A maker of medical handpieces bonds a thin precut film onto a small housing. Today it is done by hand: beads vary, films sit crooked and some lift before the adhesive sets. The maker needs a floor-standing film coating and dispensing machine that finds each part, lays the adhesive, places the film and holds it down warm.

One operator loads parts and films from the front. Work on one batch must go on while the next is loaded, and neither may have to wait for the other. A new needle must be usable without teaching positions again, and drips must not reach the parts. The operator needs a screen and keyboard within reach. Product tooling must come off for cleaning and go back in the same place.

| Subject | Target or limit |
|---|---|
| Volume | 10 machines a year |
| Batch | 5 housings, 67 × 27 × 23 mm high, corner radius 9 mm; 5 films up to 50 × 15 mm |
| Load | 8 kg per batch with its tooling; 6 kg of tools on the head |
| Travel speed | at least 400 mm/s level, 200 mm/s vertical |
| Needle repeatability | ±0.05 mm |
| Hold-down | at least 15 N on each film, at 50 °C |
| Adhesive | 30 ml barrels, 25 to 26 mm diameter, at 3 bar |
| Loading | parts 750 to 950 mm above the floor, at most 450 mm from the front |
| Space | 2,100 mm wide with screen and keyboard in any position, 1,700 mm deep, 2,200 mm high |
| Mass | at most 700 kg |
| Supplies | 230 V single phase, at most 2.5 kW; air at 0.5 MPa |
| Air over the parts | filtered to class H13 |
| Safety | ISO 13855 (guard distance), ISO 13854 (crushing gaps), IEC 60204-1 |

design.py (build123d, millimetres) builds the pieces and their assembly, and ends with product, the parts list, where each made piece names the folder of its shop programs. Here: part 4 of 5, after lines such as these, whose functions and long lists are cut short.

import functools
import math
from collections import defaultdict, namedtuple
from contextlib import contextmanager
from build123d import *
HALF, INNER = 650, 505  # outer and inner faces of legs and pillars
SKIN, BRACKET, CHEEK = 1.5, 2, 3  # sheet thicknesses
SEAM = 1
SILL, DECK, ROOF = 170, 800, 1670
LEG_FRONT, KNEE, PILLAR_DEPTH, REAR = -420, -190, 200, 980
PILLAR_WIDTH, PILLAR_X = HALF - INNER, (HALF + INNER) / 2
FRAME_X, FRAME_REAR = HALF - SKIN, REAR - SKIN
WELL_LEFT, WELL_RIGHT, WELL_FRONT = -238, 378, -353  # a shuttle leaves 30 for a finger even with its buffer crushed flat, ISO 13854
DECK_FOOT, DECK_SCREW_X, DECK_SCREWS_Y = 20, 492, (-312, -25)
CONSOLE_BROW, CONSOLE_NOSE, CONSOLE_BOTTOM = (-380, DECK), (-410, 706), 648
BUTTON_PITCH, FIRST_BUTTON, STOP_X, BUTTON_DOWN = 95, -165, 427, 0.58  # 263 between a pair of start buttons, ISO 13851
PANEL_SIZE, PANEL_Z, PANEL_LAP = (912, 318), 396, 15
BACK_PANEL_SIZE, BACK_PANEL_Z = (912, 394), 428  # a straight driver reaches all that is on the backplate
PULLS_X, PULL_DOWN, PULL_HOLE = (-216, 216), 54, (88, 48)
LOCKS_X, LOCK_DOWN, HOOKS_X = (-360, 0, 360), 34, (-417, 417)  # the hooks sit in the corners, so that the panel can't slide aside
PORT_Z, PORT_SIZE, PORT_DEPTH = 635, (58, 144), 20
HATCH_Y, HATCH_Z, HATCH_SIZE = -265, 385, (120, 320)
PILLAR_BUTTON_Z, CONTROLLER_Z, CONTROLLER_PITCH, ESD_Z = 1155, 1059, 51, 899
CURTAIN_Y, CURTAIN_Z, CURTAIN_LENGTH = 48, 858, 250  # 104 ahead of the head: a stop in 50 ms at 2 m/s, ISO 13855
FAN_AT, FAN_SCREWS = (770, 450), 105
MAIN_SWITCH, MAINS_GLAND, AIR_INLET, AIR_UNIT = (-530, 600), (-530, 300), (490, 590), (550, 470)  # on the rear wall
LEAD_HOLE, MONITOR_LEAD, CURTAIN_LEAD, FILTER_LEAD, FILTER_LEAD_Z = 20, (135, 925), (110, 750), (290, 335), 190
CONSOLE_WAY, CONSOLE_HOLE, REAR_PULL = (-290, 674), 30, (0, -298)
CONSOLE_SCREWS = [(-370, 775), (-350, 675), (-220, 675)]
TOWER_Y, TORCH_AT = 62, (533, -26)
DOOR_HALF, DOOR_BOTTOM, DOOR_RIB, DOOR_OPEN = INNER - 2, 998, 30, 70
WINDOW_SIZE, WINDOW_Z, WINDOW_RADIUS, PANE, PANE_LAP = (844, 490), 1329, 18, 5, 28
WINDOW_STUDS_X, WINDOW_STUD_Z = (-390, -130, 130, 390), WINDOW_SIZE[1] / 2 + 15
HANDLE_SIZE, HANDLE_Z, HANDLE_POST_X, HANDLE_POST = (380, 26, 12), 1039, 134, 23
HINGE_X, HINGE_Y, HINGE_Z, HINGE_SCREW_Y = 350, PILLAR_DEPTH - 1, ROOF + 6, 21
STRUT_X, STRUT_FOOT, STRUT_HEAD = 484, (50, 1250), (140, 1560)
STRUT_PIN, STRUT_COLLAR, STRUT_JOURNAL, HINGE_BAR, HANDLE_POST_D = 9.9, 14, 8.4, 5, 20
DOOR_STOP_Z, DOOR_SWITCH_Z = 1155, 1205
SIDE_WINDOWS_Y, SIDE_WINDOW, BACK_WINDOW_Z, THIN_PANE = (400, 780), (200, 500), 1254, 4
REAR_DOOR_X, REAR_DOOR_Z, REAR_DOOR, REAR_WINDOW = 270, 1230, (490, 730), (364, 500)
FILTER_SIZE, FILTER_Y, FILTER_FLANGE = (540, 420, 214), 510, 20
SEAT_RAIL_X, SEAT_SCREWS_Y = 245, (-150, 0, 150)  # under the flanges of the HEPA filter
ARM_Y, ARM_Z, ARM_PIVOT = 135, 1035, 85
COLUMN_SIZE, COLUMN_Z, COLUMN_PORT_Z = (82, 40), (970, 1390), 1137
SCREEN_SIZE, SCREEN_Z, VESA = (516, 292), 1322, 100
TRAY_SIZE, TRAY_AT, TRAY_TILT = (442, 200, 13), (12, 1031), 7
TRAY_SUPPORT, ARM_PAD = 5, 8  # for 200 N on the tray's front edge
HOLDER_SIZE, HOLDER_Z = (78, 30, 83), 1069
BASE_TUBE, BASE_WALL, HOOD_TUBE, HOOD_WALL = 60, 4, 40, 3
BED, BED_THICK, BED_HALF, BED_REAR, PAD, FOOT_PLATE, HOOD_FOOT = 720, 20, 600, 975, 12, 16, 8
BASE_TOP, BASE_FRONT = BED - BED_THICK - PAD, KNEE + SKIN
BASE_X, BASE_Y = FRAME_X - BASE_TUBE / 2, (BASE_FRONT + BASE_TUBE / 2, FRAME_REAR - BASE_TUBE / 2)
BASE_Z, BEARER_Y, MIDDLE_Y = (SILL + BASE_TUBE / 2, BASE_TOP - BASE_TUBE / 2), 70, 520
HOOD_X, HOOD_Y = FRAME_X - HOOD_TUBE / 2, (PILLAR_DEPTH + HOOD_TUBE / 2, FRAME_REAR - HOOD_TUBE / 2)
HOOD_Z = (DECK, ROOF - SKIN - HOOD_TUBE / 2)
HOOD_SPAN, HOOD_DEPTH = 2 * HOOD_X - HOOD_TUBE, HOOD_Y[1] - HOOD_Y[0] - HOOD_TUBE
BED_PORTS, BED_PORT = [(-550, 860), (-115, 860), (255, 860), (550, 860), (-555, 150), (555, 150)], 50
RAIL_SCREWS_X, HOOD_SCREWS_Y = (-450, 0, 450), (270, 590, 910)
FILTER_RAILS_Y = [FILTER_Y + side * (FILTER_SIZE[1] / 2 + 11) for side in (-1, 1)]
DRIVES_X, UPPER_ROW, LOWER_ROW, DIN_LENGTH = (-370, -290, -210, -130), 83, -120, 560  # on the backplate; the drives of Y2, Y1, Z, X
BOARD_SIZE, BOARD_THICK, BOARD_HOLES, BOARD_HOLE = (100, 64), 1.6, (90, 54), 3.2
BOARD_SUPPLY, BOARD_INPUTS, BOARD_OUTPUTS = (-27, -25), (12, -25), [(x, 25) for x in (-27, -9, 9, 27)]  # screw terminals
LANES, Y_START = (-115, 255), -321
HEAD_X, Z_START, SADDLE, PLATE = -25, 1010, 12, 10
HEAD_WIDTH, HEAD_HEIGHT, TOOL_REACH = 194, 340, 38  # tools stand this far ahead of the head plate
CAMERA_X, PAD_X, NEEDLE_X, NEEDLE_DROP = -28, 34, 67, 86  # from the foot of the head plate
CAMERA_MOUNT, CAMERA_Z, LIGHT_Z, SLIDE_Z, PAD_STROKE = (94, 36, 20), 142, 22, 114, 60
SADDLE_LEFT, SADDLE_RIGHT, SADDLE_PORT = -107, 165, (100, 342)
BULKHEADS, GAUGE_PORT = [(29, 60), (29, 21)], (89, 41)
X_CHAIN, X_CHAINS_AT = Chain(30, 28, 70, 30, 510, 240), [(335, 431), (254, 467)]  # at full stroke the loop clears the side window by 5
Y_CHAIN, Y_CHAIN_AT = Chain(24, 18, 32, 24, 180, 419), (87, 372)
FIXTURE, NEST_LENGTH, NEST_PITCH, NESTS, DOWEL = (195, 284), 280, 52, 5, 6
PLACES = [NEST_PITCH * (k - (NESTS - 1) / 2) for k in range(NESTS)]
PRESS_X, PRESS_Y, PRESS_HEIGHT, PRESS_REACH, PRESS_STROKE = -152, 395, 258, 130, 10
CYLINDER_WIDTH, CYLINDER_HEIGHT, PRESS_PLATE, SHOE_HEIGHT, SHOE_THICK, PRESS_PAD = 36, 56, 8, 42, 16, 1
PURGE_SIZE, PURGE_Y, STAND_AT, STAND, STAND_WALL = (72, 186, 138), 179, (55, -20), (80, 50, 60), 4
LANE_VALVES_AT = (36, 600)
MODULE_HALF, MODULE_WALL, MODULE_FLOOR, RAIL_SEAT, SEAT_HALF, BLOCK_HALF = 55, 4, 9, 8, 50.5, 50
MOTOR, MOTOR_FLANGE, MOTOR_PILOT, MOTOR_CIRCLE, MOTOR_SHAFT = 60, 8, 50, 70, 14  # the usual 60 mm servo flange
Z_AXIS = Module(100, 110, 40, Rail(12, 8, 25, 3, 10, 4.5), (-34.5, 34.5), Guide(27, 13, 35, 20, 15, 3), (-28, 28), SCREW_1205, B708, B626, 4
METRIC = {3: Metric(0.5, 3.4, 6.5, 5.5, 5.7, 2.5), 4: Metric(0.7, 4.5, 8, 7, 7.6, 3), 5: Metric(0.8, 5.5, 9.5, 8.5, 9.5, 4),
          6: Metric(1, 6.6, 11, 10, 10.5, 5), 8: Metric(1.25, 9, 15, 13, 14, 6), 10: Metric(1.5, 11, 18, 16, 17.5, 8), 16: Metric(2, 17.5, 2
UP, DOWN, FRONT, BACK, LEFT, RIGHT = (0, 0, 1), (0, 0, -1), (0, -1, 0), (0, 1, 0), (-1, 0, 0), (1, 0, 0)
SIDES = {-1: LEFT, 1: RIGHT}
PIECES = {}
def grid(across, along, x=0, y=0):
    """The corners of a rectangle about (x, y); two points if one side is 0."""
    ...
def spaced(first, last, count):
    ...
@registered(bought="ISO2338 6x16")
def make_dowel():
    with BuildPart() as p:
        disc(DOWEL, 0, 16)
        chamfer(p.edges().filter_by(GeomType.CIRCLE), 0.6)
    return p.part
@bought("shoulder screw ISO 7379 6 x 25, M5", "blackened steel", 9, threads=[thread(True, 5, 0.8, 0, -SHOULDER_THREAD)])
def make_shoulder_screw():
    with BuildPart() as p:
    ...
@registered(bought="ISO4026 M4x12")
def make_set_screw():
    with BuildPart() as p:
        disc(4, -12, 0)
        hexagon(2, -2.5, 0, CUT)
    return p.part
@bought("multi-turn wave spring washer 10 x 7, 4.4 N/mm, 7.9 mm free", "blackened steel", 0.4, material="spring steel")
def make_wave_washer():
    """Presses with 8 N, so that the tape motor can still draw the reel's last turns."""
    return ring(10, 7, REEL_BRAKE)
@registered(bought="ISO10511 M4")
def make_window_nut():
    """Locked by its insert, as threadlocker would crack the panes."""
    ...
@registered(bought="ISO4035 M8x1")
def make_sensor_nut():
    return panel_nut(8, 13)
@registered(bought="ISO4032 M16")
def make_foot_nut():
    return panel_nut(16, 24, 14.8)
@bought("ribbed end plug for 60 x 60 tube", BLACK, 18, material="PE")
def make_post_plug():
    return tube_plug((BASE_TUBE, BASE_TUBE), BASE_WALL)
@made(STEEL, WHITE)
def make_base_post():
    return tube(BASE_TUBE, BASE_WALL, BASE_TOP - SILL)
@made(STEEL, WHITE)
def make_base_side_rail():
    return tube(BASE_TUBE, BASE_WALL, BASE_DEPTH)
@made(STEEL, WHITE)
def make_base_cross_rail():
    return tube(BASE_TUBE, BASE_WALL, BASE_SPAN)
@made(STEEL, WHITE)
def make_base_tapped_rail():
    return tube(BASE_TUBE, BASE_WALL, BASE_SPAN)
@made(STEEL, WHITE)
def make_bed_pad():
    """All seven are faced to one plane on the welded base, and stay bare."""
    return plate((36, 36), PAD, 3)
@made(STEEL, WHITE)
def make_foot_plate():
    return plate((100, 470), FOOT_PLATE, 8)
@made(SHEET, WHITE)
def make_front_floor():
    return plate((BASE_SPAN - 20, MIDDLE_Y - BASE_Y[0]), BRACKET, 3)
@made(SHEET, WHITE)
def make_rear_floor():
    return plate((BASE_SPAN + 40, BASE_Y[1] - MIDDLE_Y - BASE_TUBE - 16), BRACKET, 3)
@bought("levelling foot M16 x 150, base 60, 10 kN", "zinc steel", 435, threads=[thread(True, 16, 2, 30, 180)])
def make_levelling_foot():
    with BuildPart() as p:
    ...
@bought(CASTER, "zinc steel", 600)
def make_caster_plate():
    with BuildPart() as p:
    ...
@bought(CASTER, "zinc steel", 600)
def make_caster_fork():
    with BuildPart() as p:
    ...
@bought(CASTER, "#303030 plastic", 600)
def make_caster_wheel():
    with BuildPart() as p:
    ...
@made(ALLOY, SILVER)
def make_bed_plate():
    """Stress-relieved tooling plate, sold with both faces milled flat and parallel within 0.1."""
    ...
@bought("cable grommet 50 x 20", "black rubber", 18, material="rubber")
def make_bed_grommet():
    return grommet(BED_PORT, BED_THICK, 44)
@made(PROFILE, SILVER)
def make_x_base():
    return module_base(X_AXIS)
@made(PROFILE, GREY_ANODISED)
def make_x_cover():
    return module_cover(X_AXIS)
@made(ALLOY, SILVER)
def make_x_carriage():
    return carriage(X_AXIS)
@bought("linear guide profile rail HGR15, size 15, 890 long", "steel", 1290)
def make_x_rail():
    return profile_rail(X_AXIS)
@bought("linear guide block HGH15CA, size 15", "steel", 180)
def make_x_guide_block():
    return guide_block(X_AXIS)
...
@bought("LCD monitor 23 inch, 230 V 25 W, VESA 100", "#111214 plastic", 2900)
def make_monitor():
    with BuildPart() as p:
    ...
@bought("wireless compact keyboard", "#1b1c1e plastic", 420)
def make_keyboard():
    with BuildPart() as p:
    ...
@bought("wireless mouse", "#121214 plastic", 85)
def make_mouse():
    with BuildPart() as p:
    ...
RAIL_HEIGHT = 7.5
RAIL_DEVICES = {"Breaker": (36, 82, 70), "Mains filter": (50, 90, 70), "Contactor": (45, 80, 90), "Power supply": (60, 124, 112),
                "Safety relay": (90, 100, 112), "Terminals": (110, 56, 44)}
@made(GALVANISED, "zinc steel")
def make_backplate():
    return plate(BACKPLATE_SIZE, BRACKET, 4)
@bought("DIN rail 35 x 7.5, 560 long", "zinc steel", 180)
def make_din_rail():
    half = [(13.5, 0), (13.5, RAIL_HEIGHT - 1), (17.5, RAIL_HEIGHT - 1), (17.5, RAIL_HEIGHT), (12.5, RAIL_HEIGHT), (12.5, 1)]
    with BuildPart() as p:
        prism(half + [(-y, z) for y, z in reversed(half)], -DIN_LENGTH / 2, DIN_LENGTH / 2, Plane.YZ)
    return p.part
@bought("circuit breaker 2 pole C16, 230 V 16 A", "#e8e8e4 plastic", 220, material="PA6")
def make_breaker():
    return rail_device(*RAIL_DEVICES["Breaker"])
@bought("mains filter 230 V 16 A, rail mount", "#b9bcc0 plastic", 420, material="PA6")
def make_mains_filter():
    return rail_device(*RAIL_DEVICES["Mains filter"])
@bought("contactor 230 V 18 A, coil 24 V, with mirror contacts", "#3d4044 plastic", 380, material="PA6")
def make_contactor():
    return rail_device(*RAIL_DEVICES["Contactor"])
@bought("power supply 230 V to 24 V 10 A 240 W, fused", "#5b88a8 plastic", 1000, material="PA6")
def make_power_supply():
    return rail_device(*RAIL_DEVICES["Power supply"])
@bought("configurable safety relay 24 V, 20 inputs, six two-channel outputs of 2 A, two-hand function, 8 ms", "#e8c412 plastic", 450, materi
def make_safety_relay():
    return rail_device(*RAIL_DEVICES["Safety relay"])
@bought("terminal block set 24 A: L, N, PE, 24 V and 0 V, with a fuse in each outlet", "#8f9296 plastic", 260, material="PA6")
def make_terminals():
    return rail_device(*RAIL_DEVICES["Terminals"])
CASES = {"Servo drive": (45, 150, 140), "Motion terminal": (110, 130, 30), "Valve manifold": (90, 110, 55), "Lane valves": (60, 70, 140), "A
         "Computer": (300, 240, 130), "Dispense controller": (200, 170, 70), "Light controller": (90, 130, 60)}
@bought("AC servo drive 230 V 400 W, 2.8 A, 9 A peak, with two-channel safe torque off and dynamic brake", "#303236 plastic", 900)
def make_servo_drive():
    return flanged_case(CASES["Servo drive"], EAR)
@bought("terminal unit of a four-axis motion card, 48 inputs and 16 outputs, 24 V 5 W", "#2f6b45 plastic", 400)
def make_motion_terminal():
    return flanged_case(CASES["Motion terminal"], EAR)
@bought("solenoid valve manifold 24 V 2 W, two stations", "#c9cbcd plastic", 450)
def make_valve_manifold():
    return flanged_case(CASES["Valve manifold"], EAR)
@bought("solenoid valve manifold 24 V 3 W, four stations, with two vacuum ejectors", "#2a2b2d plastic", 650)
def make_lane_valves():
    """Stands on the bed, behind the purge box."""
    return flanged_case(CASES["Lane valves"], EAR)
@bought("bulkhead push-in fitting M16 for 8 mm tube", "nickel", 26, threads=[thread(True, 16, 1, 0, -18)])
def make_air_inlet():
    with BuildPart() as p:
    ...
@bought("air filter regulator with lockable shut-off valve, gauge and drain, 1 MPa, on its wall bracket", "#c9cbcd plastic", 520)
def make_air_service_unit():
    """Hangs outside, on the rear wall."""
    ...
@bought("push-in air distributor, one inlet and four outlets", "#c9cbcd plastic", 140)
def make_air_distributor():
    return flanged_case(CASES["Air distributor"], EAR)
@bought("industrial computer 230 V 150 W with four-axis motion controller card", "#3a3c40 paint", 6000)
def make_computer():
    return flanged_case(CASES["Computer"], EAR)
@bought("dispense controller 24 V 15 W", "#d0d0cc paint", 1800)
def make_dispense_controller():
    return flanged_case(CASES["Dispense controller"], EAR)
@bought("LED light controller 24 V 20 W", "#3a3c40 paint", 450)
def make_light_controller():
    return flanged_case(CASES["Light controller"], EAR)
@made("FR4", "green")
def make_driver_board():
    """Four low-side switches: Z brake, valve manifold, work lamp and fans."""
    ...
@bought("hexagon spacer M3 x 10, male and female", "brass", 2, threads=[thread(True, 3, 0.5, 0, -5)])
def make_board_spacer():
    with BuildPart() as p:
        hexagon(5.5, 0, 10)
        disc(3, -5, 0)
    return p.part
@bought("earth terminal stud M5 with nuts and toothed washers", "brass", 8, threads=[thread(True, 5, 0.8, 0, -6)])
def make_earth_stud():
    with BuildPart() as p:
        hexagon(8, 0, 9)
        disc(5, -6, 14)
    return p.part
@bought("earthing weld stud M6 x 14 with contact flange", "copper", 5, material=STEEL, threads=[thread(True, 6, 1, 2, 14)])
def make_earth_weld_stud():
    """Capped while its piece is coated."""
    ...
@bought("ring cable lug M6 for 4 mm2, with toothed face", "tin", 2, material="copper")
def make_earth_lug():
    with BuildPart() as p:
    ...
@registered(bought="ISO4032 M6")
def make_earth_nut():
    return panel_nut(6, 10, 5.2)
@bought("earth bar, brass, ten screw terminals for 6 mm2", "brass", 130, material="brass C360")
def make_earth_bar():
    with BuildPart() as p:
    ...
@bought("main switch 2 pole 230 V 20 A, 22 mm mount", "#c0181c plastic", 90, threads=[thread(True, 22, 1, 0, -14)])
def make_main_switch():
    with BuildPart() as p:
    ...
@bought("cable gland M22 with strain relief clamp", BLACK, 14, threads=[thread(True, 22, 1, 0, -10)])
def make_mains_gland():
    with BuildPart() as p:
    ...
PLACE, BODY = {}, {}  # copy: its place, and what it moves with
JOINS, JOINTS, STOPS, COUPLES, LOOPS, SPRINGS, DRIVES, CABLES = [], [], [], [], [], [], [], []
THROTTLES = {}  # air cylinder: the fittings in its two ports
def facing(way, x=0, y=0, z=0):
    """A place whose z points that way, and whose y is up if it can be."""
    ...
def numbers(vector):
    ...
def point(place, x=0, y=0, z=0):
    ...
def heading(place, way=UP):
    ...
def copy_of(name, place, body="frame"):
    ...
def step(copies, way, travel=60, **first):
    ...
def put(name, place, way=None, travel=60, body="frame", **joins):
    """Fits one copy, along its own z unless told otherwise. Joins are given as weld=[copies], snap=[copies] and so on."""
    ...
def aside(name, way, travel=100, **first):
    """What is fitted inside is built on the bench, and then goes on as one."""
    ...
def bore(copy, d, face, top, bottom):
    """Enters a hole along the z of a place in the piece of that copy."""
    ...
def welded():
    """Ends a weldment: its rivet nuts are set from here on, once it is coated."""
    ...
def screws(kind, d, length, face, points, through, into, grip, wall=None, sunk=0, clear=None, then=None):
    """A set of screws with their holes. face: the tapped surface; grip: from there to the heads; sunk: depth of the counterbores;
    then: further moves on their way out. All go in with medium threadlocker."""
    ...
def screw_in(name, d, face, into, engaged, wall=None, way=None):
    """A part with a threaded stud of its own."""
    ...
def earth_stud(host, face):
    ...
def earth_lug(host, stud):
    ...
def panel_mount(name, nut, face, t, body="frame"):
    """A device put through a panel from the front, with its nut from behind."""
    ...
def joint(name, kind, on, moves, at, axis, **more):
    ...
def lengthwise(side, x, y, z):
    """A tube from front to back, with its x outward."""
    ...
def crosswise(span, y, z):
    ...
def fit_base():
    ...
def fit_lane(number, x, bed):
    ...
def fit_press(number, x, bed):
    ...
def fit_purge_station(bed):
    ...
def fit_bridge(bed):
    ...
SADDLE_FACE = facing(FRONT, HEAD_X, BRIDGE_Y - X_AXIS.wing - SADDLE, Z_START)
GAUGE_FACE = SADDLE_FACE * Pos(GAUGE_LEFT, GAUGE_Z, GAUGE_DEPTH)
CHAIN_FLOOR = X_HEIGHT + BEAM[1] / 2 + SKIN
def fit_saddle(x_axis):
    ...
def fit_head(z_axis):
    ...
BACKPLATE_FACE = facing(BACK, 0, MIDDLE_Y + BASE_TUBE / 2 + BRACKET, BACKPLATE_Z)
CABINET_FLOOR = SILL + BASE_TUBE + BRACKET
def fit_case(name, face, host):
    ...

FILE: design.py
def fit_electrics():
    backplate = "Backplate-1"
    screw_in("Earth stud", 5, facing(DOWN, -400, 800, BED - BED_THICK), "Bed plate-1", 6, way=[(0, 0, -100), (0, 300, 0)])
    face = BACKPLATE_FACE * Pos(165, LOWER_ROW)
    screws("Button", 4, 8, face, grid(0, 118), [put("Earth bar", face)], backplate, 3, BRACKET)
    face = BACKPLATE_FACE * Pos(-150, LOWER_ROW)
    rail = put("Din rail", face)
    screws("Button", 4, 8, face, [(x, 0) for x in spaced(10 - DIN_LENGTH / 2, DIN_LENGTH / 2 - 10, 3)], [rail], backplate, 1, BRACKET)
    for name, x in (("Breaker", -240), ("Mains filter", -190), ("Contactor", -135), ("Power supply", -70), ("Power supply", 5), ("Safety relay", 95), ("Terminals", 205)):
        put(name, face * Pos(x, 0, RAIL_HEIGHT), snap=[rail])
    face = BACKPLATE_FACE * Pos(0, -30) * Rot(0, 0, 90)
    screws("Button", 4, 8, face, grid(0, 720), [put("Wiring duct", face)], backplate, 2, BRACKET, clear=6)
    for x in DRIVES_X:
        fit_case("Servo drive", BACKPLATE_FACE * Pos(x, UPPER_ROW), backplate)
    fit_case("Motion terminal", BACKPLATE_FACE * Pos(60, UPPER_ROW), backplate)
    fit_case("Valve manifold", BACKPLATE_FACE * Pos(280, LOWER_ROW) * Rot(0, 0, 90), backplate)
    fit_case("Air distributor", BACKPLATE_FACE * Pos(400, LOWER_ROW), backplate)
    face = BACKPLATE_FACE * Pos(230, UPPER_ROW)
    spacers = [screw_in("Board spacer", 3, face * Pos(*spot), backplate, 5, BRACKET) for spot in grid(*BOARD_HOLES)]
    put("Driver board", face * Pos(0, 0, 10))
    screws("Button", 3, 6, face * Pos(0, 0, 10), grid(*BOARD_HOLES), [], spacers, BOARD_THICK)
    for name, x in (("Computer", 240), ("Dispense controller", -80), ("Light controller", -300)):
        fit_case(name, Pos(x, 250, CABINET_FLOOR), "Front floor-1")


def fit_front(bed, side_rails):
    cheeks, ledges = {}, {}
    for side, name in ((-1, "Left leg"), (1, "Right leg")):
        with aside(name.lower(), FRONT, 250):
            wrap = put(name, Pos(side * PILLAR_X, LEG_FRONT, DECK))
            if side > 0:
                recess = put("Port recess", facing(FRONT, PILLAR_X, LEG_FRONT + SKIN + PORT_DEPTH, PORT_Z), BACK, weld=[wrap])
            cheeks[side] = put("Leg inner cheek", facing(RIGHT, side * (INNER + CHEEK / 2), LEG_FRONT, DECK), SIDES[-side], weld=[wrap])
            ledges[side] = put("Deck ledge", Pos(side * DECK_SCREW_X, WELL_FRONT / 2, DECK - SKIN - CHEEK), SIDES[-side], weld=[cheeks[side]])
            outer = put("Leg outer cheek", facing(RIGHT, side * (HALF - SKIN / 2), LEG_FRONT, DECK), SIDES[side], weld=[wrap])
            if side > 0:
                face = PLACE[recess] * Pos(0, 0, BRACKET)
                screws("Button", 3, 8, face, grid(40, 126), [put("Service ports", face)], recess, 3, BRACKET)
        screws("Button", 5, 10, facing(SIDES[side], side * FRAME_X), [(side * y, z) for y in (-100, -25) for z in BASE_Z],
               [outer], [side_rails[side, z] for z in BASE_Z], SKIN, BASE_WALL, clear=7)
    brow = Pos(0, *CONSOLE_BROW)
    with aside("console", FRONT, 260):
        console = put("Console", brow)
        ends = {side: put("Console end", brow * facing(RIGHT, side * (INNER - CHEEK / 2)), SIDES[side], weld=[console]) for side in SIDES}
        face = brow * Location(CONSOLE_FACE)
        for x in BUTTONS_X:
            guarded = x == BUTTONS_X[2]  # the computer's power button
            if guarded:
                put("Button guard", face * Pos(x, 0))
            panel_mount("Push button", "Button nut", face * Pos(x, 0, 1 * guarded), SKIN + guarded)
        put("Stop collar", face * Pos(STOP_X, 0))
        panel_mount("Emergency stop", "Large panel nut", face * Pos(STOP_X, 0, 2), SKIN + 2)
    for side in SIDES:
        put("Console grommet", facing(SIDES[side], side * (INNER + CHEEK), *CONSOLE_WAY),
            [(side * 40, 0, 0), (0, HATCH_Y - CONSOLE_WAY[0], HATCH_Z - CONSOLE_WAY[1]), (-side * 120, 0, 0)], snap=[ends[side]])
        face = facing(SIDES[-side], side * INNER, HATCH_Y, HATCH_Z)
        screws("Button", 4, 8, face, grid(HATCH_SIZE[0] - 20, HATCH_SIZE[1] - 60), [put("Leg hatch", face)], cheeks[side], SKIN, CHEEK)
        for y, z in CONSOLE_SCREWS:
            screws("Button", 5, 10, facing(SIDES[-side], side * INNER, y, z), [(0, 0)], [ends[side]], cheeks[side], CHEEK, CHEEK, clear=6.5, then=[(-side * 25, 0, 0), (0, HATCH_Y - y, 0)])
    for side, name, x in ((-1, "Left deck", WELL_LEFT), (1, "Right deck", WELL_RIGHT)):
        skin = put(name, Pos(x, (WELL_FRONT + SEAM) / 2, DECK) * Rot(0, 0, 90 - 90 * side), travel=200)
        screws("Button", 4, 8, Pos(0, 0, DECK - SKIN), [(side * DECK_SCREW_X, y) for y in DECK_SCREWS_Y], [skin], ledges[side], SKIN, CHEEK, clear=5.5)
        screws("Button", 5, 10, Pos(x - side * 11, 0, BED), [(0, -290), (0, -40)], [skin], bed, SKIN, BED_THICK, clear=6.5)


def fit_hood_frame(base_rails):
    posts, rails, feet, inner, outer, wraps = {}, {}, {}, {}, {}, {}
    waist, top = HOOD_Z
    with aside("hood", UP, 1000):
        for side in SIDES:
            for end, y in enumerate(HOOD_Y):
                met = [rail for (where, _), rail in rails.items() if where in (side, y)]
                posts[side, end] = put("Hood post", Location(Plane((side * HOOD_X, y, BASE_TOP + HOOD_FOOT), SIDES[side], UP)), SIDES[side], weld=met)
                feet[side, end] = put("Hood foot", Pos(side * HOOD_X, y, BASE_TOP) * Rot(0, 0, 180 * end), DOWN, weld=[posts[side, end]])
                if end == 0:
                    for name, z in (("Hood waist rail", waist), ("Hood top rail", top)):
                        rails[side, z] = put(name, lengthwise(side, HOOD_X, y + HOOD_TUBE / 2, z), SIDES[side], weld=[posts[side, end]])
                if side < 0:
                    for z in HOOD_Z if end else (top,):
                        rails[y, z] = put("Hood rear rail" if end else "Hood front rail", crosswise(HOOD_SPAN, y, z), RIGHT, weld=[posts[side, end]])
        for y in FILTER_RAILS_Y:
            rails[y, top] = put("Hood filter rail", crosswise(HOOD_SPAN, y, top), UP, weld=[rails[side, top] for side in SIDES])
        for side in SIDES:
            rails[side, "seat"] = put("Hood seat rail", Location(Plane((side * SEAT_RAIL_X, FILTER_RAILS_Y[0] + HOOD_TUBE / 2, top), RIGHT, BACK)), UP,
                                      weld=[rails[y, top] for y in FILTER_RAILS_Y])
        stud = earth_stud(posts[1, 1], facing(LEFT, HOOD_X - HOOD_TUBE / 2, HOOD_Y[1], 860))
        for side, name in ((-1, "left"), (1, "right")):
            outer[side] = put(f"Pillar {name} cheek", facing(RIGHT, side * (HALF - CHEEK / 2), 0, ROOF), FRONT, weld=[posts[side, 0]])
            if side > 0:
                put("Arm pad", facing(LEFT, HALF - CHEEK, ARM_Y - 2, ARM_Z), FRONT, 220, weld=[outer[side]])
            wraps[side] = put(f"{name.capitalize()} pillar", Pos(side * PILLAR_X, 0, ROOF), FRONT, 220, weld=[outer[side]])
            inner[side] = put("Pillar inner cheek", facing(RIGHT, side * (INNER + CHEEK / 2), 0, ROOF), SIDES[-side], weld=[wraps[side], rails[HOOD_Y[0], top]])
            put("Strut foot pin", facing(SIDES[-side], side * INNER, *STRUT_FOOT), FRONT, weld=[inner[side]])
        welded()

        earth_lug(posts[1, 1], stud)
        panel_mount("Push button", "Button nut", facing(FRONT, -PILLAR_X, 0, PILLAR_BUTTON_Z), SKIN)
        face = facing(FRONT, -PILLAR_X, 0, CONTROLLER_Z)
        bezel = put("Controller plate", face)
        screws("Button", 3, 8, face, grid(69, 124), [bezel], wraps[-1], BRACKET, SKIN)
        for spot in grid(0, CONTROLLER_PITCH):
            put("Temperature controller", face * Pos(*spot, BRACKET), travel=80, snap=[bezel])
        face = facing(FRONT, -PILLAR_X, 0, ESD_Z)
        case, _ = step([copy_of("Esd monitor", face), copy_of("Esd display", face * Pos(0, 19, 14))], FRONT)
        screws("Button", 3, 8, face, grid(84, 124), [case], wraps[-1], 3, SKIN)
        panel_mount("Signal tower", "Large panel nut", Pos(PILLAR_X, TOWER_Y, ROOF), SKIN)
        for side in SIDES:
            def on_cheek(y, z):
                return facing(SIDES[-side], side * INNER, y, z)
            face = on_cheek(CURTAIN_Y, CURTAIN_Z)
            screws("Button", 4, 10, face, [(0, -32), (0, CURTAIN_LENGTH + 10)], [put("Light curtain", face)], inner[side], 3, CHEEK)
            face = on_cheek(DOOR_RIB + 9, DOOR_STOP_Z)
            screws("Cap", 4, 20, face, grid(0, 20), [put("Door stop", face)], inner[side], 12, CHEEK)
            put("Lead grommet", on_cheek(*CURTAIN_LEAD), snap=[inner[side]])
        face = facing(LEFT, INNER, DOOR_RIB + 14, DOOR_SWITCH_Z)
        screws("Cap", 4, 20, face, grid(0, 36), [put("Door switch", face)], inner[1], 13, CHEEK)
        put("Lead grommet", facing(RIGHT, HALF, *MONITOR_LEAD), snap=[outer[1]])
        face = facing(DOWN, 0, HOOD_Y[0], top - HOOD_TUBE / 2)
        screws("Button", 5, 16, face, grid(622, 0), [put("Work lamp", face)], rails[HOOD_Y[0], top], 3, HOOD_WALL)
        face = facing(RIGHT, HOOD_TUBE / 2 - HOOD_X, HOOD_Y[1] - 1, 1220)
        screws("Button", 5, 16, face, grid(0, 720), [put("Wiring duct", face)], posts[-1, 1], 2, HOOD_WALL, clear=6, then=[(80, 0, 0), (0, 100, 0)])
    for (side, _), foot in feet.items():
        screws("Cap", 6, 25, PLACE[foot], [(0, 52), (0, 70)], [foot], base_rails[side, BASE_Z[1]], HOOD_FOOT, BASE_WALL, clear=7.5)
    return rails, outer[1]


def fit_cabinet_panel(name, size, wall):
    """Two hooks below, three cam locks above: unlocked, it is tilted out and lifted off."""
    face, top = wall * Pos(0, 0, SKIN), size[1] / 2
    tilt = {"at": point(wall, 0, -top), "axis": heading(wall, RIGHT), "angle": 3.5}
    with aside(name.lower(), [(0, 0, 14), heading(wall, (0, 0, 60))], turn=tilt):
        panel = put(name, face)
        for x in HOOKS_X:
            put("Panel hook", wall * Pos(x, PANEL_LAP - top), heading(wall, DOWN), weld=[panel])
        earth_lug(panel, earth_stud(panel, wall * facing(DOWN, 300)))
        for x in PULLS_X:
            put("Flush pull", face * Pos(x, top - PULL_DOWN), snap=[panel])
        locks = [panel_mount("Cam lock", "Cam lock nut", face * Pos(x, top - LOCK_DOWN), SKIN) for x in LOCKS_X]
    for lock in locks:
        put("Lock tongue", PLACE[lock], heading(wall, DOWN), 110)
        screws("Button", 4, 8, PLACE[lock] * facing(DOWN, z=-15.8), [(0, 0)], [], lock, 0.2, then=[heading(wall, (0, 0, -100))])

def glaze(name, size, face, panel):
    PIECES["Button screw M4x12"] = {"bought": "ISO7380 M4x12"}
    pane, spots = put(name, face), [face * Pos(*spot) for spot in grid(size[0] + 26, size[1] - 80)]
    for spot in spots:
        bore(panel, METRIC[4].clear, spot, 0, -SKIN)
        bore(pane, 5.5, spot, THIN_PANE, 0)  # room to grow
    step([copy_of("Button screw M4x12", spot * facing(DOWN, z=-SKIN)) for spot in spots], heading(face, DOWN), 14)
    step([copy_of("Window nut", spot * Pos(0, 0, THIN_PANE)) for spot in spots], heading(face), 10)


def fit_skins(base_sides, base_cross, rails):
    waist, top = HOOD_Z
    rear = facing(BACK, 0, FRAME_REAR, 0)
    with aside("rear wall", BACK):
        wall = put("Rear wall", facing(BACK, 0, REAR, BACK_PANEL_Z))
        earth_lug(wall, earth_stud(wall, rear * facing(DOWN, MAIN_SWITCH[0] + 40, BACK_PANEL_Z)))
        face = rear * Pos(*AIR_UNIT, SKIN)
        screws("Button", 4, 10, face, grid(42, 0, y=45), [put("Air service unit", face)], wall, 3, SKIN)
        for name, nut, spot in (("Main switch", "Large panel nut", MAIN_SWITCH), ("Mains gland", "Large panel nut", MAINS_GLAND), ("Air inlet", "Cam lock nut", AIR_INLET)):
            panel_mount(name, nut, rear * Pos(*spot, SKIN), SKIN)
    screws("Button", 5, 16, rear, [(x, z) for x in RAIL_SCREWS_X for z in BASE_Z], [wall], [base_cross[BASE_Y[1], z] for z in BASE_Z], SKIN, BASE_WALL, clear=7)
    screws("Button", 5, 16, rear, grid(1120, 0, y=waist - 10), [wall], rails[HOOD_Y[1], waist], SKIN, HOOD_WALL, clear=7)
    fit_cabinet_panel("Back panel", BACK_PANEL_SIZE, PLACE[wall])
    wall = put("Hood rear", facing(BACK, 0, REAR, DECK))
    screws("Button", 5, 16, rear, [(x, z + 10) for x in (-560, 0, 560) for z in HOOD_Z], [wall], [rails[HOOD_Y[1], z] for z in HOOD_Z], SKIN, HOOD_WALL, clear=7)
    for side, name in ((-1, "left"), (1, "right")):
        face = facing(BACK, side * REAR_DOOR_X, REAR, REAR_DOOR_Z)
        with aside(f"{name} rear panel", BACK):
            panel = put("Rear panel", face)
            glaze("Rear window", REAR_WINDOW, facing(FRONT, side * REAR_DOOR_X, REAR, BACK_WINDOW_Z), panel)
            put("Flush pull", face * Pos(*REAR_PULL, SKIN), snap=[panel])
        screws("Button", 3, 8, face, grid(REAR_DOOR[0] - 20, REAR_DOOR[1] - 120), [panel], wall, SKIN, SKIN)

        face, middle = facing(SIDES[side], side * FRAME_X), side * (HALF - SKIN / 2)
        with aside(f"{name} base side", SIDES[side]):
            panel = put("Base side", facing(RIGHT, middle, 0, SILL))
            hub = facing(SIDES[side], side * FRAME_X, *FAN_AT)
            screws("Button", 4, 10, hub, grid(FAN_SCREWS, FAN_SCREWS), [panel], put("Cabinet fan", hub, SIDES[-side]), SKIN)
        screws("Button", 5, 16, face, [(side * y, z) for y in (30, 460, 890) for z in BASE_Z], [panel], [base_sides[side, z] for z in BASE_Z], SKIN, BASE_WALL, clear=7)
        screws("Button", 5, 16, face, [(side * y, waist - 10) for y in HOOD_SCREWS_Y[::2]], [panel], rails[side, waist], SKIN, HOOD_WALL, clear=7)
        with aside(f"{name} hood side", SIDES[side]):
            panel = put("Hood side", facing(RIGHT, middle, 0, DECK))
            for y in SIDE_WINDOWS_Y:
                glaze("Side window", SIDE_WINDOW, facing(SIDES[-side], side * FRAME_X, y, BACK_WINDOW_Z), panel)
        screws("Button", 5, 16, face, [(side * y, z) for y in HOOD_SCREWS_Y for z in (waist + 10, top)], [panel], [rails[side, z] for z in HOOD_Z], SKIN, HOOD_WALL, clear=7)


def fit_roof(rails):
    place, under, top = Pos(0, FILTER_Y, ROOF), Pos(0, 0, ROOF - SKIN), HOOD_Z[1]
    with aside("roof", UP):
        roof = put("Roof", place)
        earth_lug(roof, earth_stud(roof, under * facing(DOWN, -560, 850)))
    screws("Button", 5, 16, under, [(x, y) for x in (-585, -150, 150, 585) for y in HOOD_Y], [roof], [rails[y, top] for y in HOOD_Y], SKIN, HOOD_WALL, clear=7)
    screws("Button", 5, 16, under, [(side * SEAT_RAIL_X, FILTER_Y + y) for side in SIDES for y in SEAT_SCREWS_Y], [put("Hepa filter", place), roof],
           [rails[side, "seat"] for side in SIDES], 3 + SKIN, HOOD_WALL, clear=7)
    put("Roof grommet", Pos(*FILTER_LEAD, ROOF), snap=[roof])
    lid = place * Pos(0, 0, FILTER_SIZE[2])
    with aside("fan filter box", UP):
        box = put("Filter box", place)
        for side, x in ((-1, SKIN - FILTER_SIZE[0] / 2), (1, FILTER_SIZE[0] / 2)):
            end = put("Filter box end" if side > 0 else "Filter box blind end", place * facing(RIGHT, x), SIDES[side], weld=[box])
        put("Roof grommet", facing(RIGHT, x, FILTER_LEAD[1], ROOF + FILTER_LEAD_Z), snap=[end])
        screws("Button", 5, 10, lid * Pos(0, 0, -SKIN), grid(200, 200), [box], put("Filter fan", lid * Pos(0, 0, -SKIN), DOWN, 220), SKIN, 8)
        grip = lid * Pos(-4, 25 - FILTER_SIZE[1] / 2)
        screws("Button", 6, 12, grip * facing(DOWN), grid(120, 0), [box], put("Filter handle", grip), SKIN)
        screws("Button", 3, 8, lid, grid(416, 200), [put("Pre filter", lid)], box, 3, SKIN)
    screws("Button", 5, 16, under, [(x, y) for x in (-220, 220) for y in FILTER_RAILS_Y], [box, roof], [rails[y, top] for y in FILTER_RAILS_Y], 2 * SKIN, HOOD_WALL, clear=7)


def fit_door(front_rail):
    inside = facing(BACK, 0, SKIN, WINDOW_Z)
    studs = [inside * Pos(x, side * WINDOW_STUD_Z) for x in WINDOW_STUDS_X for side in SIDES]
    with aside("door", [[0, -260, 0]]):
        skin = put("Door skin", Pos(0, 0, ROOF), body="door")
        bar = put("Door hinge bar", facing(DOWN, 0, HINGE_Y - HINGE_SCREW_Y, ROOF - SKIN), BACK, body="door", weld=[skin])
        ribs = {side: put("Door rib", facing(RIGHT, side * (DOOR_HALF - CHEEK / 2), 0, ROOF), SIDES[side], body="door", weld=[skin]) for side in SIDES}
        for side in SIDES:
            put("Strut head pin", facing(SIDES[-side], side * (DOOR_HALF - CHEEK), *STRUT_HEAD), BACK, body="door", weld=[ribs[side]])
        for stud in studs:
            put("Weld stud", stud, body="door", weld=[skin])
        earth_lug(skin, earth_stud(ribs[-1], facing(RIGHT, CHEEK - DOOR_HALF, 120, ROOF - 30)))
        put("Door window", inside, travel=220, body="door")
        for side in SIDES:
            put("Window strip", inside * Pos(0, side * WINDOW_STUD_Z, PANE), body="door")
        step([copy_of("Window nut", stud * Pos(0, 0, PANE + BRACKET), "door") for stud in studs], BACK)
        posts = [put("Handle post", facing(FRONT, side * HANDLE_POST_X, 0, HANDLE_Z), body="door") for side in SIDES]
        handle = put("Handle bar", facing(FRONT, 0, -HANDLE_POST, HANDLE_Z), body="door")
        screws("Cap", 5, 30, facing(BACK, 0, -HANDLE_POST, HANDLE_Z), grid(2 * HANDLE_POST_X, 0), [skin], handle, HANDLE_POST + SKIN)
        bore(posts[0], METRIC[5].clear, PLACE[posts[0]], HANDLE_POST, 0)
    for side in SIDES:
        pin = Pos(side * HINGE_X, HINGE_Y, HINGE_Z)
        fixed, moving = step([copy_of("Hinge roof leaf", pin), copy_of("Hinge door leaf", pin, "door")], UP)
        under = Pos(side * HINGE_X, HINGE_Y, ROOF - SKIN)
        screws("Button", 5, 16, under, grid(40, 0, y=HINGE_SCREW_Y), [fixed, "Roof-1"], front_rail, SKIN + 3, HOOD_WALL, clear=6)
        screws("Button", 5, 10, under, grid(40, 0, y=-HINGE_SCREW_Y), [moving, skin], bar, SKIN + 3, HINGE_BAR, clear=6)
    joint("door", "hinge", "frame", "door", (0, HINGE_Y, HINGE_Z), LEFT, range=[0, DOOR_OPEN], holds_by=["Gas spring rod-1", "Gas spring-1"])
    STOPS.append({"joint": "door", "at": 0, "between": [ribs[-1], "Door stop-1"]})
    STOPS.append({"joint": "door", "at": DOOR_OPEN, "between": ["Gas spring rod-1", "Gas spring-1"]})
    for number, side in enumerate(SIDES, 1):
        foot, head = Vector(side * STRUT_X, *STRUT_FOOT), Vector(side * STRUT_X, *STRUT_HEAD)
        place, barrel, piston = Location(Plane(head, RIGHT, foot - head)), f"gas spring {number}", f"gas spring rod {number}"
        step([copy_of("Gas spring", place, barrel), copy_of("Gas spring rod", place, piston)], [(-side * 20, 0, 0), (0, 0, 20), (0, REAR, 0)])
        for pin, collar in ((f"Strut foot pin-{number}", FOOT_COLLAR), (f"Strut head pin-{number}", HEAD_COLLAR)):
            end = PLACE[pin] * Pos(0, 0, collar + STRUT_JOURNAL)
            put("Strut washer", end, travel=20, body=BODY[pin])
            screws("Cap", 6, 16, end, [(0, 0)], [], pin, 1.6, collar + STRUT_JOURNAL)
        joint(f"{barrel} swing", "hinge", "frame", piston, numbers(foot), RIGHT)
        joint(f"{barrel} stroke", "slide", piston, barrel, point(place, z=100), heading(place, DOWN))
        LOOPS.append({"between": [barrel, "door"], "at": numbers(head), "axis": RIGHT})


def fit_monitor(cheek):
    pivot, body = Pos(HALF + ARM_PIVOT, ARM_Y, ARM_Z), "monitor"
    bracket, arm = step([copy_of("Arm bracket", pivot), copy_of("Monitor arm", pivot, body)], RIGHT)
    screws("Cap", 6, 20, facing(RIGHT, HALF - CHEEK, ARM_Y, ARM_Z), grid(68, 80), [bracket, cheek], "Arm pad-1", 8 + CHEEK, ARM_PAD, clear=7)
    shelf = STATION * Pos(0, 0, TRAY_AT[1])
    floor = shelf * Rot(TRAY_TILT, 0, 0) * Pos(TRAY_AT[0], -TRAY_SIZE[1] / 2 - 1)
    with aside("monitor column", heading(STATION, FRONT)):
        column = put("Monitor column", STATION * Pos(0, 0, COLUMN_Z[0]), body=body)
        support = put("Tray bracket", shelf, heading(STATION, FRONT), body=body, weld=[column])
        tray = put("Keyboard tray", floor, heading(floor, FRONT), 200, body, weld=[support])
        put("Scanner holder", STATION * Pos(COLUMN_SIZE[0] / 2, 0, HOLDER_Z), heading(STATION, RIGHT), body=body, weld=[column])
        vesa = put("Vesa plate", STATION * facing(FRONT, z=SCREEN_Z), body=body, weld=[column])
        put("Column grommet", STATION * facing(FRONT, z=COLUMN_PORT_Z), body=body, snap=[column])
    for side in SIDES:
        screws("Button", 5, 12, STATION * facing(SIDES[side], side * (COLUMN_SIZE[0] / 2 - BRACKET), 22, ARM_Z), grid(0, 40), [column], arm, BRACKET)
    screen = put("Monitor", STATION * facing(FRONT, 0, -CHEEK, SCREEN_Z), body=body)
    screws("Button", 4, 10, STATION * facing(BACK, 0, -CHEEK, SCREEN_Z), grid(VESA, VESA), [vesa], screen, CHEEK)
    put("Keyboard", floor * Pos(-60, 74 - TRAY_SIZE[1] / 2, BRACKET), body=body, rests=[tray])
    put("Mouse", floor * Pos(158, -42, BRACKET) * Rot(0, 0, 35), body=body, rests=[tray])
    joint("monitor arm", "hinge", "frame", body, point(pivot), UP, range=[-15, 90], holds_by=[bracket, arm])  # its stops lie in the bought hinge


bed, base_sides, base_cross = fit_base()
lanes = [fit_lane(number, x, bed) for number, x in enumerate(LANES, 1)]
for number, x in enumerate(LANES, 1):
    fit_press(number, x, bed)
fit_purge_station(bed)
x_axis = fit_bridge(bed)
z_axis = fit_saddle(x_axis)
fit_head(z_axis)
fit_electrics()
fit_cabinet_panel("Cabinet panel", PANEL_SIZE, facing(FRONT, 0, KNEE, PANEL_Z))
fit_front(bed, base_sides)
hood_rails, right_cheek = fit_hood_frame(base_sides)
fit_roof(hood_rails)
fit_door(hood_rails[HOOD_Y[0], HOOD_Z[1]])
fit_skins(base_sides, base_cross, hood_rails)
fit_monitor(right_cheek)
put("Curing torch", Pos(*TORCH_AT, DECK), rests=["Right leg-1"])

LEAD, POWER, SIGNAL, SAFE, AIR, EARTH = "black rubber", "#2b2b2d rubber", "#55575b rubber", "#d8b410 rubber", "#2b4fb0 plastic", "#7fae2a rubber"
PORT_LOAD, CHAIN_LOAD = defaultdict(int), defaultdict(int)


def on(copy, x=0, y=0, z=0):
    return BODY[copy], point(PLACE[copy], x, y, z)


def plug(copy, spot, way=UP, out=30):
    """The end of a lead at a terminal, and its first straight."""
    return [on(copy, *spot), on(copy, *(Vector(spot) + Vector(way) * out))]


def socket(copy, k, across=0, out=35):
    _, length, depth = CASES[copy.rpartition("-")[0]]
    return plug(copy, (across, 0.3 * k * length, depth + 8), out=out)


def clamp(copy, side, across=0, out=55):
    """A screw terminal on the upper or lower shoulder of a rail device."""
    _, height, depth = RAIL_DEVICES[copy.rpartition("-")[0]]
    return plug(copy, (across, 0.42 * side * height, 0.7 * depth), out=90 + out - 0.7 * depth)


def cable(d, finish, start, via, end, radius=None):
    """Straights between the points, with a bend at each corner. A point without a body is on the frame."""
    route = [p if isinstance(p[0], str) else ("frame", p) for p in (*start, *via, *end[::-1])]
    spots = [Vector(p) for _, p in route]
    legs = [b - a for a, b in zip(spots, spots[1:])]
    through = [[route[0][0], numbers(spots[0]), numbers(legs[0].normalized())]]
    for (body, _), spot, before, after in zip(route[1:], spots[1:], legs, legs[1:]):
        r = min(radius or 5 * d, (0.95 if before is legs[0] else 0.48) * before.length, (0.95 if after is legs[-1] else 0.48) * after.length)
        through += [[body, numbers(spot + leg.normalized() * run), numbers(leg.normalized())] for leg, run in ((before, -r), (after, r))]
    CABLES.append({"d": d, "finish": finish, "through": through + [[route[-1][0], numbers(spots[-1]), numbers(legs[-1].normalized())]]})


def up_port(k, height):
    """The next free way up through a grommet of the bed."""
    n = PORT_LOAD[k]
    PORT_LOAD[k] += 1
    x, y, _ = Vector(BED_PORTS[k]) + Vector(3.9 * math.sqrt(n + 0.5), 0).rotate(Axis.Z, 137.5 * n)
    return [(x, y, 600 - 4 * n), (x, y, height)]


def to_front(side, n):
    """Round the edge of the backplate into the front compartment."""
    return [(side * 510, 740, 300 + 8 * n), (side * 510, 440, 400 + 8 * n)]


def through_x_chain(k):
    n = CHAIN_LOAD[k]
    CHAIN_LOAD[k] += 1
    x, y, r = X_CHAINS_AT[k][0], X_CHAINS_AT[k][1] + 7.5 * (n % 3 - 1), X_CHAIN.radius + 7 * (n // 3 - 1)
    z, cut = CHAIN_FLOOR + X_CHAIN.radius + X_CHAIN.height / 2, r * math.tan(math.pi / 8)
    bend = [(x + cut, y, z - r), (x + r, y, z - cut), (x + r, y, z + cut), (x + cut, y, z + r)]
    return [*up_port(0, z - r), (-588, y, z - r), *bend, ("saddle", (x - X_CHAIN.upper - 30, y, z + r))]


def wire_supply():
    x, z = -MAINS_GLAND[0], MAINS_GLAND[1]
    cable(10, LEAD, [(x, REAR + 330, 5), (x, REAR + 110, 5)], [(x, REAR + run, z) for run in (110, 20, -10, -130)], plug("Main switch-1", (0, -4, -45), DOWN, 85))
    cable(8, POWER, plug("Main switch-1", (0, 5, -45), DOWN, 130), [], clamp("Breaker-1", 1))
    for d, a, b in ((8, ("Breaker-1", -1), ("Mains filter-1", -1)), (8, ("Mains filter-1", 1, 0, 75), ("Terminals-1", 1, -48, 75)),
                    (8, ("Terminals-1", -1, -48, 75), ("Contactor-1", -1, 0, 75)), (6, ("Terminals-1", -1, -36), ("Power supply-1", -1)),
                    (6, ("Terminals-1", -1, -26, 40), ("Power supply-2", -1, 0, 40)), (5, ("Power supply-1", 1), ("Terminals-1", 1, -30)),
                    (4, ("Terminals-1", -1, -16, 32), ("Safety relay-1", -1, 12, 32)), (4, ("Safety relay-1", -1, -12, 90), ("Contactor-1", -1, 16, 90))):
        cable(d, POWER, clamp(*a), [], clamp(*b))
    cable(5, POWER, clamp("Terminals-1", 1, 48), [], socket("Motion terminal-1", -1, -20, 90))
    cable(5, POWER, clamp("Power supply-2", 1, -8), [], plug("Driver board-1", (*BOARD_SUPPLY, BOARD_THICK), out=120))
    cable(5, SIGNAL, socket("Motion terminal-1", 0, 20), [], plug("Driver board-1", (*BOARD_INPUTS, BOARD_THICK), out=60))
    cable(4, SIGNAL, clamp("Safety relay-1", 1, 18), [], socket("Motion terminal-1", -1, -14, 100))
    for n in range(1, 5):
        cable(7, POWER, clamp("Contactor-1", 1, 9 * n - 22, 100), [], socket(f"Servo drive-{n}", -1, -5, 45))
        cable(6, SIGNAL, socket("Motion terminal-1", 1, -7 * n + 7, 170 - 8 * n), [], socket(f"Servo drive-{n}", 1, -4, 60 - 8 * n))
        cable(5, SAFE, clamp("Safety relay-1", 1, 6 * n - 47, 130 - 7 * n), [], socket(f"Servo drive-{n}", 0, -5, 80 - 7 * n))  # safe torque off, both channels
    cable(7, POWER, clamp("Terminals-1", -1, -6, 110), to_front(1, 0), socket("Computer-1", 1, 50, 50))
    cable(8, SIGNAL, socket("Motion terminal-1", 1, 16, 170), to_front(-1, 6), socket("Computer-1", 1, -40, 70))
    for n, case in enumerate(("Dispense controller-1", "Light controller-1")):
        cable(5, POWER, clamp("Terminals-1", -1, 30 + 8 * n, 100), to_front(-1, n), socket(case, 1, 0, 90))
        cable(4, SIGNAL, socket("Computer-1", 0, -50 + 10 * n), [], socket(case, 0, 0, 95))
    for n, side in enumerate(SIDES, 1):
        cable(3, LEAD, board_output(3, 3 * side), [(side * 480, 800, 500)], plug(f"Cabinet fan-{n}", (45, 48, -38), DOWN))


def board_output(k, across=0):
    return plug("Driver board-1", (BOARD_OUTPUTS[k][0] + across, BOARD_OUTPUTS[k][1] + 4, BOARD_THICK), out=200)


def io():
    """The next free terminal of the motion card."""
    n = PORT_LOAD["io"]
    PORT_LOAD["io"] += 1
    return plug("Motion terminal-1", (4 * (n % 8) - 16, 7 * (n // 8) - 10, CASES["Motion terminal"][2] + 8), out=170 + n)


def wire_axes():
    for drive, axis, port in ((1, lanes[1][0], 2), (2, lanes[0][0], 1), (3, z_axis, 0), (4, x_axis, 0)):
        for d, k, spot in ((7, -1, (MOTOR / 2 + 12, 0, axis.module.motor - 45)), (6, 0, (MOTOR / 2 + 10, 0, axis.module.motor - 13))):
            x, y, z = point(PLACE[axis.motor], *spot)
            end = plug(axis.motor, spot, RIGHT, 45 if axis is x_axis else 24 if axis is z_axis else 20 - 7 * k)
            if axis is z_axis:
                via = [*through_x_chain(1), ("saddle", (x - 24, 400, 1400)), ("saddle", (x - 24, 340, 1466))]
            elif axis is x_axis:
                via = [*up_port(port, z - 45), (-592, 520, z - 45), (-592, 392, z - 45)]
            else:
                via = [*up_port(port, z), (end[1][1][0], 825 - 10 * k, z)]
            cable(d, POWER if k else SIGNAL, socket(f"Servo drive-{drive}", k, 5, 90 + 8 * drive), via, end)
        for n, switch in enumerate(axis.switches):
            end = plug(switch, (0, -28, 6), FRONT, 14 + 4 * n)
            x, y, z = end[1][1]
            if axis is z_axis:
                via = [*through_x_chain(1), ("saddle", (-120, 400, 1330)), ("saddle", (-120, y, 1320)), ("saddle", (-120, y, z))]
            elif axis is x_axis:
                via = [*up_port(port, 1050), (-580, 520, 1050), (-580, y + 16, 1050), (-400, y + 16, z - 8), (x - 30, y + 16, z - 8)]
            else:
                via = [*up_port(port, z), (x - 22, 820, z), (x - 22, y + 14, z)]
            cable(3, LEAD, io(), via, end)
    brake = plug(z_axis.motor, (MOTOR / 2 + 12, 6, Z_AXIS.motor - 53), RIGHT, 14)
    cable(4, LEAD, board_output(0), [], clamp("Safety relay-1", -1, -38, 110))
    cable(4, LEAD, clamp("Safety relay-1", -1, -32, 130), [*through_x_chain(1), ("saddle", (-74, 400, 1395)), ("saddle", (-74, 350, 1458)), ("saddle", (-78, 296, 1458))], brake)


def wire_head():
    def forward(k, n):
        """From a chain through the saddle into the gauge box."""
        x, _, z = Vector(point(SADDLE_FACE, *SADDLE_PORT)) + Vector(7 * (n % 3 - 1), 0, 7 * (n // 3 - 1.5))
        chain = through_x_chain(k)
        return [*chain, ("saddle", (chain[-1][1][0], 392 - 12 * k, z)), ("saddle", (x, 350, z)), ("saddle", (x, 288, z))]

    def out_of_port(n):
        x, y, z = Vector(point(GAUGE_FACE, *GAUGE_PORT)) + Vector(8 * (n % 3 - 1), 0, 8 * (n // 3 - 1))
        return [("saddle", (x, y + 55, z)), ("saddle", (x, y - 34 - 5 * (n // 3), z)), ("saddle", (x + 22, y - 44 - 5 * (n // 3), 1325))]

    def hanging(n):
        x, y = 178 + 4 * (n % 3), 176 + 5 * (n // 3)
        return [("head", (x, y, 1262)), ("head", (x, y, 1185 - 4 * (n % 3)))]

    def camera(across):
        return plug("Camera-1", (across, 46, TOOL_REACH - CAMERA_MOUNT[2]), BACK, 95 - across)

    cable(6, LEAD, socket("Computer-1", -1, -40, 90), [*to_front(-1, 8)[::-1], *forward(0, 0), *out_of_port(0), ("head", (105, 185, 1262))], camera(-6), 45)
    cable(4, LEAD, clamp("Terminals-1", 1, 38, 140), [*forward(0, 9), *out_of_port(6), ("head", (108, 178, 1248))], camera(6), 45)  # its 24 V
    cable(4, LEAD, socket("Light controller-1", -1, 0, 130), [*to_front(-1, 4)[::-1], *forward(0, 1), *out_of_port(1), ("head", (110, 205, 1272)),
          ("head", (-88, 200, 1296)), ("head", (-90, 190, 1180))], plug("Ring light-1", (-33, 0, 10), LEFT, 10), 45)
    slack = [("saddle", (45, 216, 1355)), ("saddle", (45, 160, 1352)), ("head", (-134, 212, 1352))]  # a flat loop that opens as Z sinks
    cable(5, LEAD, plug("Sensor amplifier-1", (0, -15, 12), FRONT, 28), slack, plug("Height sensor-1", (20, 26.5, 11), BACK, 60), 50)
    cable(4, LEAD, io(), [*through_x_chain(1), ("saddle", (-66, 400, 1390)), ("saddle", (-66, 345, 1444)), ("saddle", (-70, 300, 1444)), ("saddle", (-90, 270, 1396))],
          [on("Sensor amplifier-1", -21, 0, 12), on("Sensor amplifier-1", -62, -4, 14)])
    cable(4, LEAD, io(), [*forward(1, 2), ("saddle", (42, 292, 1430))], plug("Pressure switch-2", (0, -6, -28), DOWN))
    cable(3, LEAD, plug("Pressure switch-2", (0, 6, -28), DOWN, 22), [], plug("Pressure switch-1", (0, -6, -28), DOWN, 22))
    for n in (1, 2):  # steady air for the glue and for the shot valve: regulator, pressure switch, bulkhead
        source = socket("Dispense controller-1", -1, 0, 120) + to_front(-1, 3)[::-1] if n == 1 else socket("Air distributor-1", 1, 4, 170)
        cable(4, AIR, source, [*forward(0, 3 + n), ("saddle", (112 + 8 * n, 298, 1420))], plug(f"Regulator-{n}", (8, 0, -46), DOWN, 26))
        cable(4, AIR, [on(f"Regulator-{n}", -16, 0, -22)], [], [on(f"Pressure switch-{n}", 13.5, 0, -22)])
        cable(4, AIR, plug(f"Regulator-{n}", (-8, 0, -46), DOWN, 28), [], plug(f"Bulkhead fitting-{n}", (0, 0, -16), DOWN, 44))
    cable(4, AIR, plug("Bulkhead fitting-1", (0, 0, 10), out=26), [("saddle", (112, 178, 1350)), *hanging(0), ("head", (110, 186, 1150))], plug("Syringe-1", (0, 0, 124), out=38), 50)
    top, middle = SHOT_VALVE[1] / 2, 7
    cable(4, AIR, plug("Bulkhead fitting-2", (0, 0, 10), out=26), [("saddle", (108, 176, 1345)), *hanging(1), ("head", (120, 168, 1140))],
          plug("Shot valve-1", (8, top, middle), BACK, 26), 50)
    cable(4, AIR, [on("Shot valve-1", 0, -top, middle)], [], [on(f"Vacuum elbow-{len(LANES) + 1}", 15, 0, 12)])
    cable(3, LEAD, socket("Dispense controller-1", 0, 25, 130), [*to_front(-1, 5)[::-1], *forward(0, 10), *out_of_port(7), *hanging(6), ("head", (115, 160, 1160))],
          plug("Shot valve-1", (-8, top, middle), BACK, 40), 50)
    for n, fitting in enumerate(THROTTLES["Pad slide-1"], 1):  # up and down
        cable(4, AIR, socket("Valve manifold-1", 1, 8 * n - 18, 140), [*forward(0, 5 + n), *out_of_port(n + 1), *hanging(n + 1)],
              plug(fitting, (0, 0, 18), out=60), 50)
    cable(3, LEAD, io(), [*forward(1, 3), *out_of_port(5), *hanging(5), ("head", (80, 150, 1180)), ("head", (9, 150, 1215))], plug("Pad slide-1", (0, 50, 10), BACK, 40), 50)  # reed switches
    slack = [("head", spot) for spot in ((170, 168, 1105), (105, 156, 1105), (85, 152, 1172), (9, 160, 1180))]  # for the strokes of Z and pad together
    cable(4, AIR, socket("Valve manifold-1", 1, 14, 140), [*forward(0, 8), *out_of_port(4), *hanging(4), *slack],
          plug("Pad ejector-1", (20, 0, 12), RIGHT, 40), 50)


def wire_lanes():
    for n, (x, (_, fittings)) in enumerate(zip(LANES, lanes), 1):
        shuttle, beside, turn = f"shuttle {n}", x + Y_CHAIN_AT[0], Y_CHAIN_AT[1]
        low, high = BED + Y_CHAIN.height / 2, BED + Y_CHAIN.height / 2 + 2 * Y_CHAIN.radius
        mouth, end = turn - Y_CHAIN.lower - 45, turn - Y_CHAIN.upper - 30
        via = [(LANE_VALVES_AT[0], 812, BED + 110), (beside + 27, 812, BED + 100), (beside + 27, 812, low), (beside + 27, mouth, low), (beside, mouth, low), (beside, turn + Y_CHAIN.radius, low),
               (beside, turn + Y_CHAIN.radius, high), (shuttle, (beside, end, high)), (shuttle, (beside + 26, end, high + 6)), (shuttle, (beside + 26, end + 66, high + 12))]
        cable(4, SIGNAL, socket("Lane valves-1", 0, 16 * n - 24), via, plug(fittings[-1], (15, 0, 12), RIGHT, 26), Y_CHAIN.radius)
        for a, b in zip(fittings, fittings[1:]):
            cable(4, "#d8d8d4 plastic", [on(a, 15, 0, 12)], [], [on(b, -15, 0, 12)])
        for k, z in enumerate(PRESS_PORTS):
            cable(4, AIR, socket("Lane valves-1", -1, 12 * n + 6 * k - 21, 60), [(x + 5, 575, BED + PRESS_HEIGHT + z)],
                  plug(THROTTLES[f"Press cylinder-{n}"][k], (0, 0, 18), out=20))
        cable(3, LEAD, io(), [*up_port(n, BED + 20), (x + PRESS_X + 25, 820, BED + 20)], plug(f"Part sensor-{n}", (0, 0, -66), DOWN, 55))
        cable(3, LEAD, io(), up_port(n, BED + PRESS_HEIGHT - 22), plug(f"Press cylinder-{n}", (0, 42, -22), BACK, 130))  # reed switches
        cable(4, LEAD, clamp("Safety relay-1", -1, 20 + 6 * n, 140), [*up_port(n, BED + 20), (x + MODULE_HALF + 6, 820, BED + 20), (x + MODULE_HALF + 6, 0, BED + 20)],
              plug(f"Zone switch-{n}", (25, 0, 6), RIGHT, 20))
        strip = f"Heater terminals-{n}"
        cable(5, LEAD, plug(f"Temperature controller-{n}", (10, 8, -60), DOWN), [*up_port(4, CONTROLLER_Z)[::-1], *to_front(-1, 22 + n)[::-1], *up_port(n, BED + 150)],
              plug(strip, (0, 15 - NEST_LENGTH / 2, 6), FRONT, 90))
        for k, y in enumerate(PLACES, 1):
            cable(3, LEAD, plug(f"Press heater-{NESTS * (n - 1) + k}", (15, 12.5, 1.5), BACK, 10), [], plug(strip, (0, -y - SHOE_THICK / 2 - 1.5, 12), out=10.5))  # four cores
    inside = (HEAD_X + NEEDLE_X, PURGE_Y + PURGE_SIZE[1] / 2 - 20, BED + PURGE_LEAD_Z)
    for side, end in ((-1, plug("Tape motor-1", (0, 0, -38), DOWN, 12)), (1, plug("Tip sensor-1", (0, 22, -7), BACK, 38))):
        x, y, z = Vector(inside) + Vector(1.5 * side, 0, 0)
        cable(3, LEAD, io(), [*up_port(2, z), (x + 38, 835, z), (x + 38, y + 120, z), (x, y + 60, z), (x, y, z)], end)
